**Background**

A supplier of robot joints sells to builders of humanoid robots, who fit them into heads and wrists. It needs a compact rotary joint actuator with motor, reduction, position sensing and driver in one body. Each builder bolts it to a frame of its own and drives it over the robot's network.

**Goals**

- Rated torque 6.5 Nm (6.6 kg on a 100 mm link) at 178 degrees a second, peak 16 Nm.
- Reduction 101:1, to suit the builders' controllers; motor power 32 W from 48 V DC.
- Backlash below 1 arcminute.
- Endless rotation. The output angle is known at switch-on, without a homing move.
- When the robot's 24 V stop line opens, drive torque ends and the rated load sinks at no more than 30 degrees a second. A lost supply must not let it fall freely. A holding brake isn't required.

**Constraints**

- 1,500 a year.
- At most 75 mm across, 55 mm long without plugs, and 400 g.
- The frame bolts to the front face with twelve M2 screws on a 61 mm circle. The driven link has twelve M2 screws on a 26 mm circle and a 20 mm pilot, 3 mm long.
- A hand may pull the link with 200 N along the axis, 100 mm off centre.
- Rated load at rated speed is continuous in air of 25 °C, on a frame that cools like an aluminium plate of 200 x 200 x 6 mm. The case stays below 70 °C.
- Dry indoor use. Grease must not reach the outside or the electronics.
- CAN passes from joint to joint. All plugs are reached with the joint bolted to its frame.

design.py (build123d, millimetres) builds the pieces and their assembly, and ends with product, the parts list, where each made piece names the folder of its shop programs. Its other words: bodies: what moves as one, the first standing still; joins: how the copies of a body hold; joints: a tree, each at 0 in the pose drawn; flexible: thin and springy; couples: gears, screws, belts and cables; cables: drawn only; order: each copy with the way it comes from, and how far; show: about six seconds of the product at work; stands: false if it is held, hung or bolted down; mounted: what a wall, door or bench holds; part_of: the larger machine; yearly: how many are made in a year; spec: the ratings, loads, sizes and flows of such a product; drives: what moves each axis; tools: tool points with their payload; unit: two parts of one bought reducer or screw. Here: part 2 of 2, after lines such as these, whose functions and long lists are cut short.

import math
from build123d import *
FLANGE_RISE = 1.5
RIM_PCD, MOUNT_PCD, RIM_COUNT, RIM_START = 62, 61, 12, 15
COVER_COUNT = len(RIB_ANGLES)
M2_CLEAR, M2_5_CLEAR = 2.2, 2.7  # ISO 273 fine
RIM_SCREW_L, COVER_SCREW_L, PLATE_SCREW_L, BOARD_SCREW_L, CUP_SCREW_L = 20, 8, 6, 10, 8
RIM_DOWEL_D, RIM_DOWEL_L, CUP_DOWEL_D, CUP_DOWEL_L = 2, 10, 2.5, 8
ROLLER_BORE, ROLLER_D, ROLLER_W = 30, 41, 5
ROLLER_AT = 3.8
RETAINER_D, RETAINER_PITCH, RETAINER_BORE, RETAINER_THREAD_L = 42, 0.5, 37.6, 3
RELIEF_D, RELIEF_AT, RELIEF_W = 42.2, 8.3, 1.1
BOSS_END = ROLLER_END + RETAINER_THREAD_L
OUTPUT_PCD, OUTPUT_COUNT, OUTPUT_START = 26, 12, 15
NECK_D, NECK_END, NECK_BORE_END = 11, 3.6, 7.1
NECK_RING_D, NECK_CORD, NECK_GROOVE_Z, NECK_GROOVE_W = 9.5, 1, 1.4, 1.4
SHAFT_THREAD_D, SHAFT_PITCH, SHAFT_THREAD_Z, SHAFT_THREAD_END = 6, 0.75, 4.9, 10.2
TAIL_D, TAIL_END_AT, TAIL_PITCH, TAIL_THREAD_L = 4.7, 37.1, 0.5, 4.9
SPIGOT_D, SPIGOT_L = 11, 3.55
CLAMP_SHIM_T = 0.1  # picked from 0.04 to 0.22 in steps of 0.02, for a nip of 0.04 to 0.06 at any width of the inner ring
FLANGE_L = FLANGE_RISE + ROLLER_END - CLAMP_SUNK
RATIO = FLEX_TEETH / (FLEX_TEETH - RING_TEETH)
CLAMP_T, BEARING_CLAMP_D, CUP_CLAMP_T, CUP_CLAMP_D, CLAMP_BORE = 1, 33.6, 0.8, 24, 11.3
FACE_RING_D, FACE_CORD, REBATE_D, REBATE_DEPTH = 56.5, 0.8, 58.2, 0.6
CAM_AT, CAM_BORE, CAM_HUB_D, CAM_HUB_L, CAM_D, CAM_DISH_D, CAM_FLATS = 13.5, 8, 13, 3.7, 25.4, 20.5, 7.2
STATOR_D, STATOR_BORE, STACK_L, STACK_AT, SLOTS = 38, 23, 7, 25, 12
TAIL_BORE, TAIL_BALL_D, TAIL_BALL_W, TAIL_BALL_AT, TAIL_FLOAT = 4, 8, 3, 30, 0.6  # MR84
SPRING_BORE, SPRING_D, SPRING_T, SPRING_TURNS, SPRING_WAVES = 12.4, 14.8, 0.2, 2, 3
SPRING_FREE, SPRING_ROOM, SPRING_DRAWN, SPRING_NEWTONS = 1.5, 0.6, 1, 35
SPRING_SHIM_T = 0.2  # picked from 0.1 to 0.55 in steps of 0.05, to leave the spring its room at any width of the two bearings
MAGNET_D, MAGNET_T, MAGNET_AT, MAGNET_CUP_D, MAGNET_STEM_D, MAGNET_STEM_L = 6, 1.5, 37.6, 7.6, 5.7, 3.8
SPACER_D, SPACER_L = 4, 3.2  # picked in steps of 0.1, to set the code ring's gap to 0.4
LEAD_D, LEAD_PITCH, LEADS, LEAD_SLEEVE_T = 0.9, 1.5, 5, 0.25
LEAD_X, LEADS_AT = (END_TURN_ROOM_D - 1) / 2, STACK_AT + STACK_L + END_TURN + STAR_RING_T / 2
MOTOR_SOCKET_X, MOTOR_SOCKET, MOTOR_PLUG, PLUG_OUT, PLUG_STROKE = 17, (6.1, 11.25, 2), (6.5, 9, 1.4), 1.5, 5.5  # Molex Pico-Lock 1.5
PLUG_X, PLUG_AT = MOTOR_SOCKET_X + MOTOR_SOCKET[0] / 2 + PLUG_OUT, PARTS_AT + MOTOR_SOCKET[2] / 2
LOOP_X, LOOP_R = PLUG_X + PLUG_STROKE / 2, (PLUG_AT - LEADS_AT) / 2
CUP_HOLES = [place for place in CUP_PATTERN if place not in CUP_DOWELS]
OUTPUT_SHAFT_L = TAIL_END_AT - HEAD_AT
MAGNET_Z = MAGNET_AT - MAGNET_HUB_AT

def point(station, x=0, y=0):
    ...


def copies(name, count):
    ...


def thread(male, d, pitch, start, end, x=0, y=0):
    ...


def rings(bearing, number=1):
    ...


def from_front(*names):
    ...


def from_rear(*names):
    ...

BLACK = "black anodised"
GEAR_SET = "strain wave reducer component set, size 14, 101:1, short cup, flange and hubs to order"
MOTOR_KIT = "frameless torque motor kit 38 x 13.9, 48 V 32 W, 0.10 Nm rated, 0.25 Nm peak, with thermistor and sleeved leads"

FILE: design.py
CROSSED_ROLLER, BEARING_6700, BEARING_MR84 = "crossed roller bearing RAU3005, 30 x 41 x 5", "ball bearing 6700ZZ, 10 x 15 x 4", "ball bearing MR84-2RS, 4 x 8 x 3"
RATED_NM, PEAK_NM, LINK_END = 6.5, 16, point(-FLANGE_RISE, 100)
ON_TOP = [*copies("MOSFET", 6), *copies("Bus socket", 2), "Power socket-1", "Motor socket-1"]
ENCODER_CHIPS = ["Output encoder chip-1", "Rotor encoder chip-1"]
CUP_SCREWS = len(CUP_HOLES)
LOCKED = {"Front housing-1": ["Bearing retainer-1"], "Output flange-1": ["Output shaft-1", *copies("Cup screw", CUP_SCREWS)],
          "Magnet hub-1": ["Output shaft-1"],
          "Motor housing-1": [*copies("Rim screw", RIM_COUNT), *copies("Plate screw", COVER_COUNT), *copies("Board screw", COVER_COUNT), *copies("Cover screw", COVER_COUNT)]}

product = {
    "name": "Humanoid robot joint actuator, 101:1",
    "yearly": 1500,
    "pieces": {
        "Front housing": {"folder": "front_housing", "material": "aluminium 7075-T6", "finish": BLACK,
                          "threads": [thread(False, RETAINER_D, RETAINER_PITCH, BOSS_END, RELIEF_AT + RELIEF_W)]},
        "Output flange": {"folder": "output_flange", "material": "aluminium 7075-T6", "finish": BLACK,  # hard anodised; its threads are plugged and stay bright
                          "threads": [thread(False, SHAFT_THREAD_D, SHAFT_PITCH, NECK_BORE_END, FLANGE_L + SPIGOT_L)]},
        "Output shaft": {"folder": "output_shaft", "material": "alloy steel 42CrMo4", "finish": "black oxide",
                         "threads": [thread(True, SHAFT_THREAD_D, SHAFT_PITCH, SHAFT_THREAD_Z, SHAFT_THREAD_END), thread(True, TAIL_BORE, TAIL_PITCH, OUTPUT_SHAFT_L - TAIL_THREAD_L, OUTPUT_SHAFT_L)]},
        "Bearing retainer": {"folder": "bearing_retainer", "material": "aluminium 7075-T6", "finish": BLACK,
                             "threads": [thread(True, RETAINER_D, RETAINER_PITCH, RETAINER_THREAD_L, 0)]},
        "Bearing clamp": {"folder": "bearing_clamp", "material": "aluminium 7075-T6", "finish": "aluminium"},
        "Cup clamp": {"folder": "cup_clamp", "material": "stainless steel 304", "finish": "stainless steel"},
        "Motor housing": {"folder": "motor_housing", "material": "aluminium 6061-T6", "finish": "aluminium"},
        "Bearing plate": {"folder": "bearing_plate", "material": "aluminium 6061-T6", "finish": "aluminium"},
        "Rotor shaft": {"folder": "rotor_shaft", "material": "alloy steel 42CrMo4", "finish": "steel"},
        "Encoder hub": {"folder": "encoder_hub", "material": "aluminium 6061-T6", "finish": "aluminium"},
        "Magnet hub": {"folder": "magnet_hub", "material": "brass C360", "finish": "brass", "threads": [thread(False, TAIL_BORE, TAIL_PITCH, 0, MAGNET_Z)]},
        "Rear cover": {"folder": "rear_cover", "material": "aluminium 6061-T6", "finish": BLACK},
        "Driver board": {"folder": "driver_board", "material": "FR4", "finish": "green plastic"},
        "Gap pad": {"folder": "gap_pad", "material": "silicone", "finish": "#7fa6c9 rubber"},  # a soft grade, filled to conduct heat
        "Circular spline": {"bought": GEAR_SET, "material": "ductile iron", "finish": "stainless steel", "grams": 62},  # its rim is nickel-plated
        "Flexspline": {"bought": GEAR_SET, "material": "alloy steel 42CrMo4", "finish": "steel", "grams": 8},
        "Wave generator cam": {"bought": GEAR_SET, "material": "alloy steel 42CrMo4", "finish": "steel", "grams": 10},
        "Wave generator race": {"bought": GEAR_SET, "material": "bearing steel 100Cr6", "finish": "steel", "grams": 8},
        "Motor stator": {"bought": MOTOR_KIT, "material": "electrical steel M270-35A", "finish": "steel", "grams": 23},
        "Stator winding": {"bought": MOTOR_KIT, "material": "copper", "finish": "copper", "grams": 11},
        "Lead sleeve": {"bought": MOTOR_KIT, "material": "silicone", "finish": "black rubber", "grams": 0.02},  # on a glass braid
        "Motor rotor": {"bought": MOTOR_KIT, "material": "mild steel S235", "finish": "steel", "grams": 13},  # with fourteen NdFeB magnets
        "Crossed roller outer ring": {"bought": CROSSED_ROLLER, "material": "bearing steel 100Cr6", "finish": "steel", "grams": 13},
        "Crossed roller inner ring": {"bought": CROSSED_ROLLER, "material": "bearing steel 100Cr6", "finish": "steel", "grams": 8},
        "Rotor bearing outer ring": {"bought": BEARING_6700, "material": "bearing steel 100Cr6", "finish": "steel", "grams": 1.2},
        "Rotor bearing inner ring": {"bought": BEARING_6700, "material": "bearing steel 100Cr6", "finish": "steel", "grams": 0.7},
        "Tail bearing outer ring": {"bought": BEARING_MR84, "material": "bearing steel 100Cr6", "finish": "steel", "grams": 0.4},
        "Tail bearing inner ring": {"bought": BEARING_MR84, "material": "bearing steel 100Cr6", "finish": "steel", "grams": 0.2},
        "Wave spring": {"bought": f"nested wave spring for a 15 mm bearing bore, free height {SPRING_FREE}, {SPRING_NEWTONS} N at {SPRING_ROOM}",
                        "material": "spring steel", "finish": "steel", "flexible": True, "grams": 0.16},
        "Spring shim": {"bought": f"shim washer {SPRING_BORE} x {SPRING_D} x {SPRING_SHIM_T}", "material": "stainless spring steel 301", "finish": "stainless steel", "grams": 0.08},
        "Clamp shim": {"bought": f"shim washer {ROLLER_BORE} x {BEARING_CLAMP_D} x {CLAMP_SHIM_T}", "material": "stainless spring steel 301", "finish": "stainless steel", "grams": 0.14},
        "Retaining ring": {"bought": f"earless retaining ring (circlip) for an {CAM_BORE} mm shaft", "material": "spring steel", "finish": "blackened steel", "flexible": True, "grams": 0.06},
        "Output seal": {"bought": "rotary shaft lip seal 34 x 39 x 2.5, moulded to order", "material": "rubber NBR", "finish": "black rubber", "grams": 1},
        "Rotor seal": {"bought": "rotary shaft lip seal 10 x 14 x 3", "material": "rubber NBR", "finish": "black rubber", "grams": 0.5},
        "Face O-ring": {"bought": f"ORING {FACE_RING_D}x{FACE_CORD}", "material": "rubber NBR"},
        "Shaft O-ring": {"bought": f"ORING {NECK_RING_D}x{NECK_CORD}", "material": "rubber NBR"},
        "Encoder ring": {"bought": "magnetic nonius code ring 30 x 15, 32/31 pole pairs", "finish": "dark grey plastic", "grams": 1.2},
        "Encoder magnet": {"bought": f"MAGNET {MAGNET_D}x{MAGNET_T}"},  # magnetised across its diameter
        "Rim screw": {"bought": f"ISO4762 M2x{RIM_SCREW_L}", "finish": "stainless steel"},
        "Cover screw": {"bought": f"ISO4762 M2x{COVER_SCREW_L}", "finish": "stainless steel"},
        "Plate screw": {"bought": f"ISO4762 M2x{PLATE_SCREW_L}"},
        "Board screw": {"bought": f"ISO4762 M2x{BOARD_SCREW_L}"},
        "Cup screw": {"bought": f"ISO4762 M2.5x{CUP_SCREW_L}"},  # class 12.9 at 1.2 Nm: on degreased faces, ten hold 48 Nm by friction
        "Rim dowel": {"bought": f"ISO2338 {RIM_DOWEL_D}x{RIM_DOWEL_L}"},
        "Cup dowel": {"bought": f"ISO2338 {CUP_DOWEL_D}x{CUP_DOWEL_L}"},
        "Spacer": {"bought": f"round spacer {SPACER_D} x {M2_CLEAR} x {SPACER_L}", "material": "aluminium 6061-T6", "finish": "aluminium", "grams": 0.07},
        "MOSFET": {"bought": "MOSFET CSD19537Q3, 100 V", "finish": "black plastic", "grams": 0.03},
        "Output encoder chip": {"bought": "magnetic angle encoder chip MT6835, absolute", "finish": "black plastic", "grams": 0.06},
        "Rotor encoder chip": {"bought": "nonius encoder chip iC-MU, 19 bit absolute", "finish": "black plastic", "grams": 0.06},
        # Sockets and plug are glass-filled polyamide with copper alloy contacts
        "Power socket": {"bought": "Molex Pico-Lock socket 205338-0002, 6.5 A", "material": "PA6", "finish": "black plastic", "grams": 0.15},
        "Bus socket": {"bought": "JST GH socket BM04B-GHS-TBT", "material": "PA6", "finish": "#e8e2cf plastic", "grams": 0.15},
        "Motor socket": {"bought": "Molex Pico-Lock socket 504050-0591", "material": "PA6", "finish": "black plastic", "grams": 0.2},
        "Motor plug": {"bought": "Molex Pico-Lock plug 504051-0501", "material": "PA6", "finish": "#e8e2cf plastic", "grams": 0.1},
    },
    "bodies": {
        "housing": ["Motor housing-1"],
        "output": ["Output flange-1", "Output shaft-1", "Shaft O-ring-1", "Crossed roller inner ring-1", "Clamp shim-1", "Bearing clamp-1", "Flexspline-1", "Cup clamp-1",
                   *copies("Cup screw", CUP_SCREWS), *copies("Cup dowel", 2),
                   "Tail bearing inner ring-1", "Magnet hub-1", "Encoder magnet-1"],
        "rotor": ["Rotor shaft-1", "Motor rotor-1", "Wave generator cam-1", "Retaining ring-1", *copies("Rotor bearing inner ring", 2),
                  "Tail bearing outer ring-1", "Encoder hub-1", "Encoder ring-1",
                  "Wave generator race-1"],  # its oval turns with the rotor, but its outer ring stays with the flexspline
    },
    "joins": [
        ["Motor stator-1", "Motor housing-1", "glue"], ["Motor rotor-1", "Rotor shaft-1", "glue"],
        ["Output seal-1", "Front housing-1", "press"], ["Rotor seal-1", "Motor housing-1", "press"],
        *[[name, "Rotor shaft-1", "press"] for name in copies("Rotor bearing inner ring", 2)],
        *[[name, "Output flange-1", "press"] for name in copies("Cup dowel", 2)],
        ["Wave generator cam-1", "Rotor shaft-1", "press"], ["Retaining ring-1", "Rotor shaft-1", "snap"],
        ["Encoder hub-1", "Rotor shaft-1", "glue"], ["Encoder ring-1", "Encoder hub-1", "glue"],
        ["Encoder magnet-1", "Magnet hub-1", "glue"],
        *[[name, nut, "glue"] for nut, names in LOCKED.items() for name in names],  # screwed, with a medium threadlocker that tools undo
        *[[name, "Driver board-1", "solder"] for name in ON_TOP + ENCODER_CHIPS],
        ["Motor plug-1", "Motor socket-1", "snap"],
    ],
    "joints": [
        {"name": "output", "type": "hinge", "on": "housing", "moves": "output", "at": point(ROLLER_AT + ROLLER_W / 2), "axis": [0, 1, 0]},
        {"name": "rotor", "type": "hinge", "on": "housing", "moves": "rotor", "at": point(STACK_AT + STACK_L / 2), "axis": [0, 1, 0]},
    ],
    "couples": [{"follows": "rotor", "drive": "output", "ratio": RATIO, "between": ["Wave generator race-1", "Flexspline-1"], "unit": True}],
    # 0.10 and 0.25 Nm at the rotor x 101 x 64% efficiency; 3000 rpm / 101 = 178 degrees a second.
    # Rated torque at rated speed loses 25 W, which the front face passes to the robot's frame: on one that cools like an aluminium plate of 200 x 200 x 6, the case reaches 60 C in air of 25.
    # In free air that holds for a quarter of the time. The driver turns the current down from 120 C in the winding or 80 C on the board.
    "drives": [{"joint": "output", "by": ["Motor stator-1", "Motor rotor-1"], "rated": RATED_NM, "peak": PEAK_NM, "speed": 178, "brake": False}],
    "tools": [{"on": "Output flange-1", "at": LINK_END, "payload_kg": 6.6}],
    # +48V: from the robot's battery at the power socket, through a 5 A fuse and a soft start (1.5 A of inrush); 1.3 A rated, 3.3 A peak; feeds the three half bridges, and takes braking energy back.
    # +12V: step-down converter from +48V behind two surge clamps, 100 mA; feeds the gate drivers and +5V.
    # +5V: second step-down converter, 160 mA drawn; feeds +3V3 and the rotor's encoder chip, whose data reach the 3.3 V bus through a buffer.
    # +3V3: linear regulator, 100 mA drawn; feeds the controller with its current amplifiers, the stop gates, the CAN transceiver and the output's encoder chip.
    # Stop button: opens the robot's 24 V, 1 mA line on pin 4 of the bus sockets. Three gates then cut the high sides, and so the drive, and the timer's break input
    #   shorts the winding through the low sides. The supply stays on, and encoders and CAN go on reporting.
    # Supply lost: the controller trips the same short over 54 V, by its comparator, and under 40 V, so the winding takes the load's energy (13 J from upright warm it by 3 K).
    #   Under 16 V the short is let go in pulses, which feed the rail for as long as the joint turns.
    # Motor: phases U, V, W from the half bridges, and the thermistor pair to an analogue input, by five AWG 24 PTFE leads and the motor plug.
    "cables": [{"d": LEAD_D, "finish": f"{colour} plastic",
                "through": [["housing", point(LEADS_AT, LEAD_X, y), [1, 0, 0]],
                            ["housing", point(LEADS_AT, LOOP_X, y), [1, 0, 0]],
                            ["housing", point(LEADS_AT + LOOP_R, LOOP_X + LOOP_R, y), [0, 1, 0]],
                            ["housing", point(PLUG_AT, LOOP_X, y), [-1, 0, 0]],
                            ["housing", point(PLUG_AT, PLUG_X, y), [-1, 0, 0]]]}
               for colour, y in zip(("white", "white", "red", "yellow", "blue"), [(k - LEADS // 2) * LEAD_PITCH for k in range(LEADS)])],
    "order": [
        {"put": ["Front housing-1"]},
        from_rear("Rim dowel-1"),
        from_rear("Output seal-1"),
        from_rear(*rings("Crossed roller")),
        from_rear("Bearing retainer-1"),
        {"group": "flange", "steps": [{"put": ["Output flange-1"]}, from_rear(*copies("Cup dowel", 2))]},
        from_front("@flange"),
        from_rear("Clamp shim-1"),  # picked by how far the inner ring stands over the flange
        from_rear("Bearing clamp-1"),
        from_rear("Flexspline-1"),
        from_rear("Cup clamp-1"),
        from_rear(*copies("Cup screw", CUP_SCREWS)[::2]),
        from_rear(*copies("Cup screw", CUP_SCREWS)[1::2]),
        {"group": "spline", "steps": [{"put": ["Circular spline-1"]}, from_front("Face O-ring-1"), from_rear("Face O-ring-2")]},
        from_rear("@spline"),  # over the empty cup, with the teeth in view; 1.5 g of grease on teeth and cup
        {"group": "rotor", "steps": [{"put": ["Rotor shaft-1"]}, from_rear("Motor rotor-1"), from_front(*rings("Rotor bearing")), from_rear(*rings("Rotor bearing", 2))]},
        {"group": "code ring", "steps": [{"put": ["Encoder hub-1"]}, from_rear("Encoder ring-1")]},
        {"group": "motor", "steps": [
            {"put": ["Motor housing-1"]},
            from_rear("Rotor seal-1"),
            from_rear("Motor stator-1", "Stator winding-1", "Lead sleeve-1"),
            from_rear("@rotor"),
            from_rear("Spring shim-1"),  # picked by how far the rear bearing lies under the plate's seat
            from_rear("Wave spring-1"),
            from_rear("Bearing plate-1"),
            from_rear(*copies("Plate screw", COVER_COUNT)),
            from_front("Wave generator cam-1", "Wave generator race-1"),  # the shaft's rear end stands on the anvil, so the bearings carry none of the press
            from_front("Retaining ring-1"),
            from_rear("@code ring")]},
        from_rear("@motor"),  # the wave generator goes in last, turned by the encoder hub; an even drag through a full turn shows that both lobes mesh
        from_front(*copies("Rim screw", RIM_COUNT)),
        {"group": "shaft", "steps": [{"put": ["Output shaft-1"]}, from_rear("Shaft O-ring-1")]},
        from_front("@shaft"),
        from_rear(*rings("Tail bearing")),
        {"group": "magnet", "steps": [{"put": ["Magnet hub-1"]}, from_rear("Encoder magnet-1")]},
        from_rear("@magnet"),
        from_rear(*copies("Spacer", COVER_COUNT)),
        {"group": "driver", "steps": [{"put": ["Driver board-1"]}, from_rear(*ON_TOP), from_front(*ENCODER_CHIPS)]},
        from_rear("@driver"),
        from_rear(*copies("Board screw", COVER_COUNT)),
        {"put": ["Motor plug-1"], "path": [[PLUG_STROKE, 0, 0], [0, 20, 0]]},  # it is crimped on the leads, which stand in the board's open notch as the board goes on
        from_rear("Gap pad-1"),
        from_rear("Rear cover-1"),
        from_rear(*copies("Cover screw", COVER_COUNT)),
    ],
    "show": [{"move": {"output": 180}, "seconds": 1.8}, {"move": {"output": 90}, "seconds": 1}, {"move": {"output": -120}, "seconds": 2}, {"move": {"output": 0}, "seconds": 1.2}],
    "stands": False,
    "mounted": ["Front housing-1"],
    "part_of": "humanoid robot",
    "spec": {"size": [None, 47.5, None], "grams": 350, "volts": 48, "watts": 32,
             "mates": [["Front housing-1", f"PCD {MOUNT_PCD}"], ["Output flange-1", f"PCD {OUTPUT_PCD}"]],
             "loads": [{"joint": "output", "newton_metres": PEAK_NM},
                       {"on": "Output flange-1", "newtons": 200, "way": [0, -1, 0], "at": LINK_END}]},  # a hand's pull, which tilts the flange
}
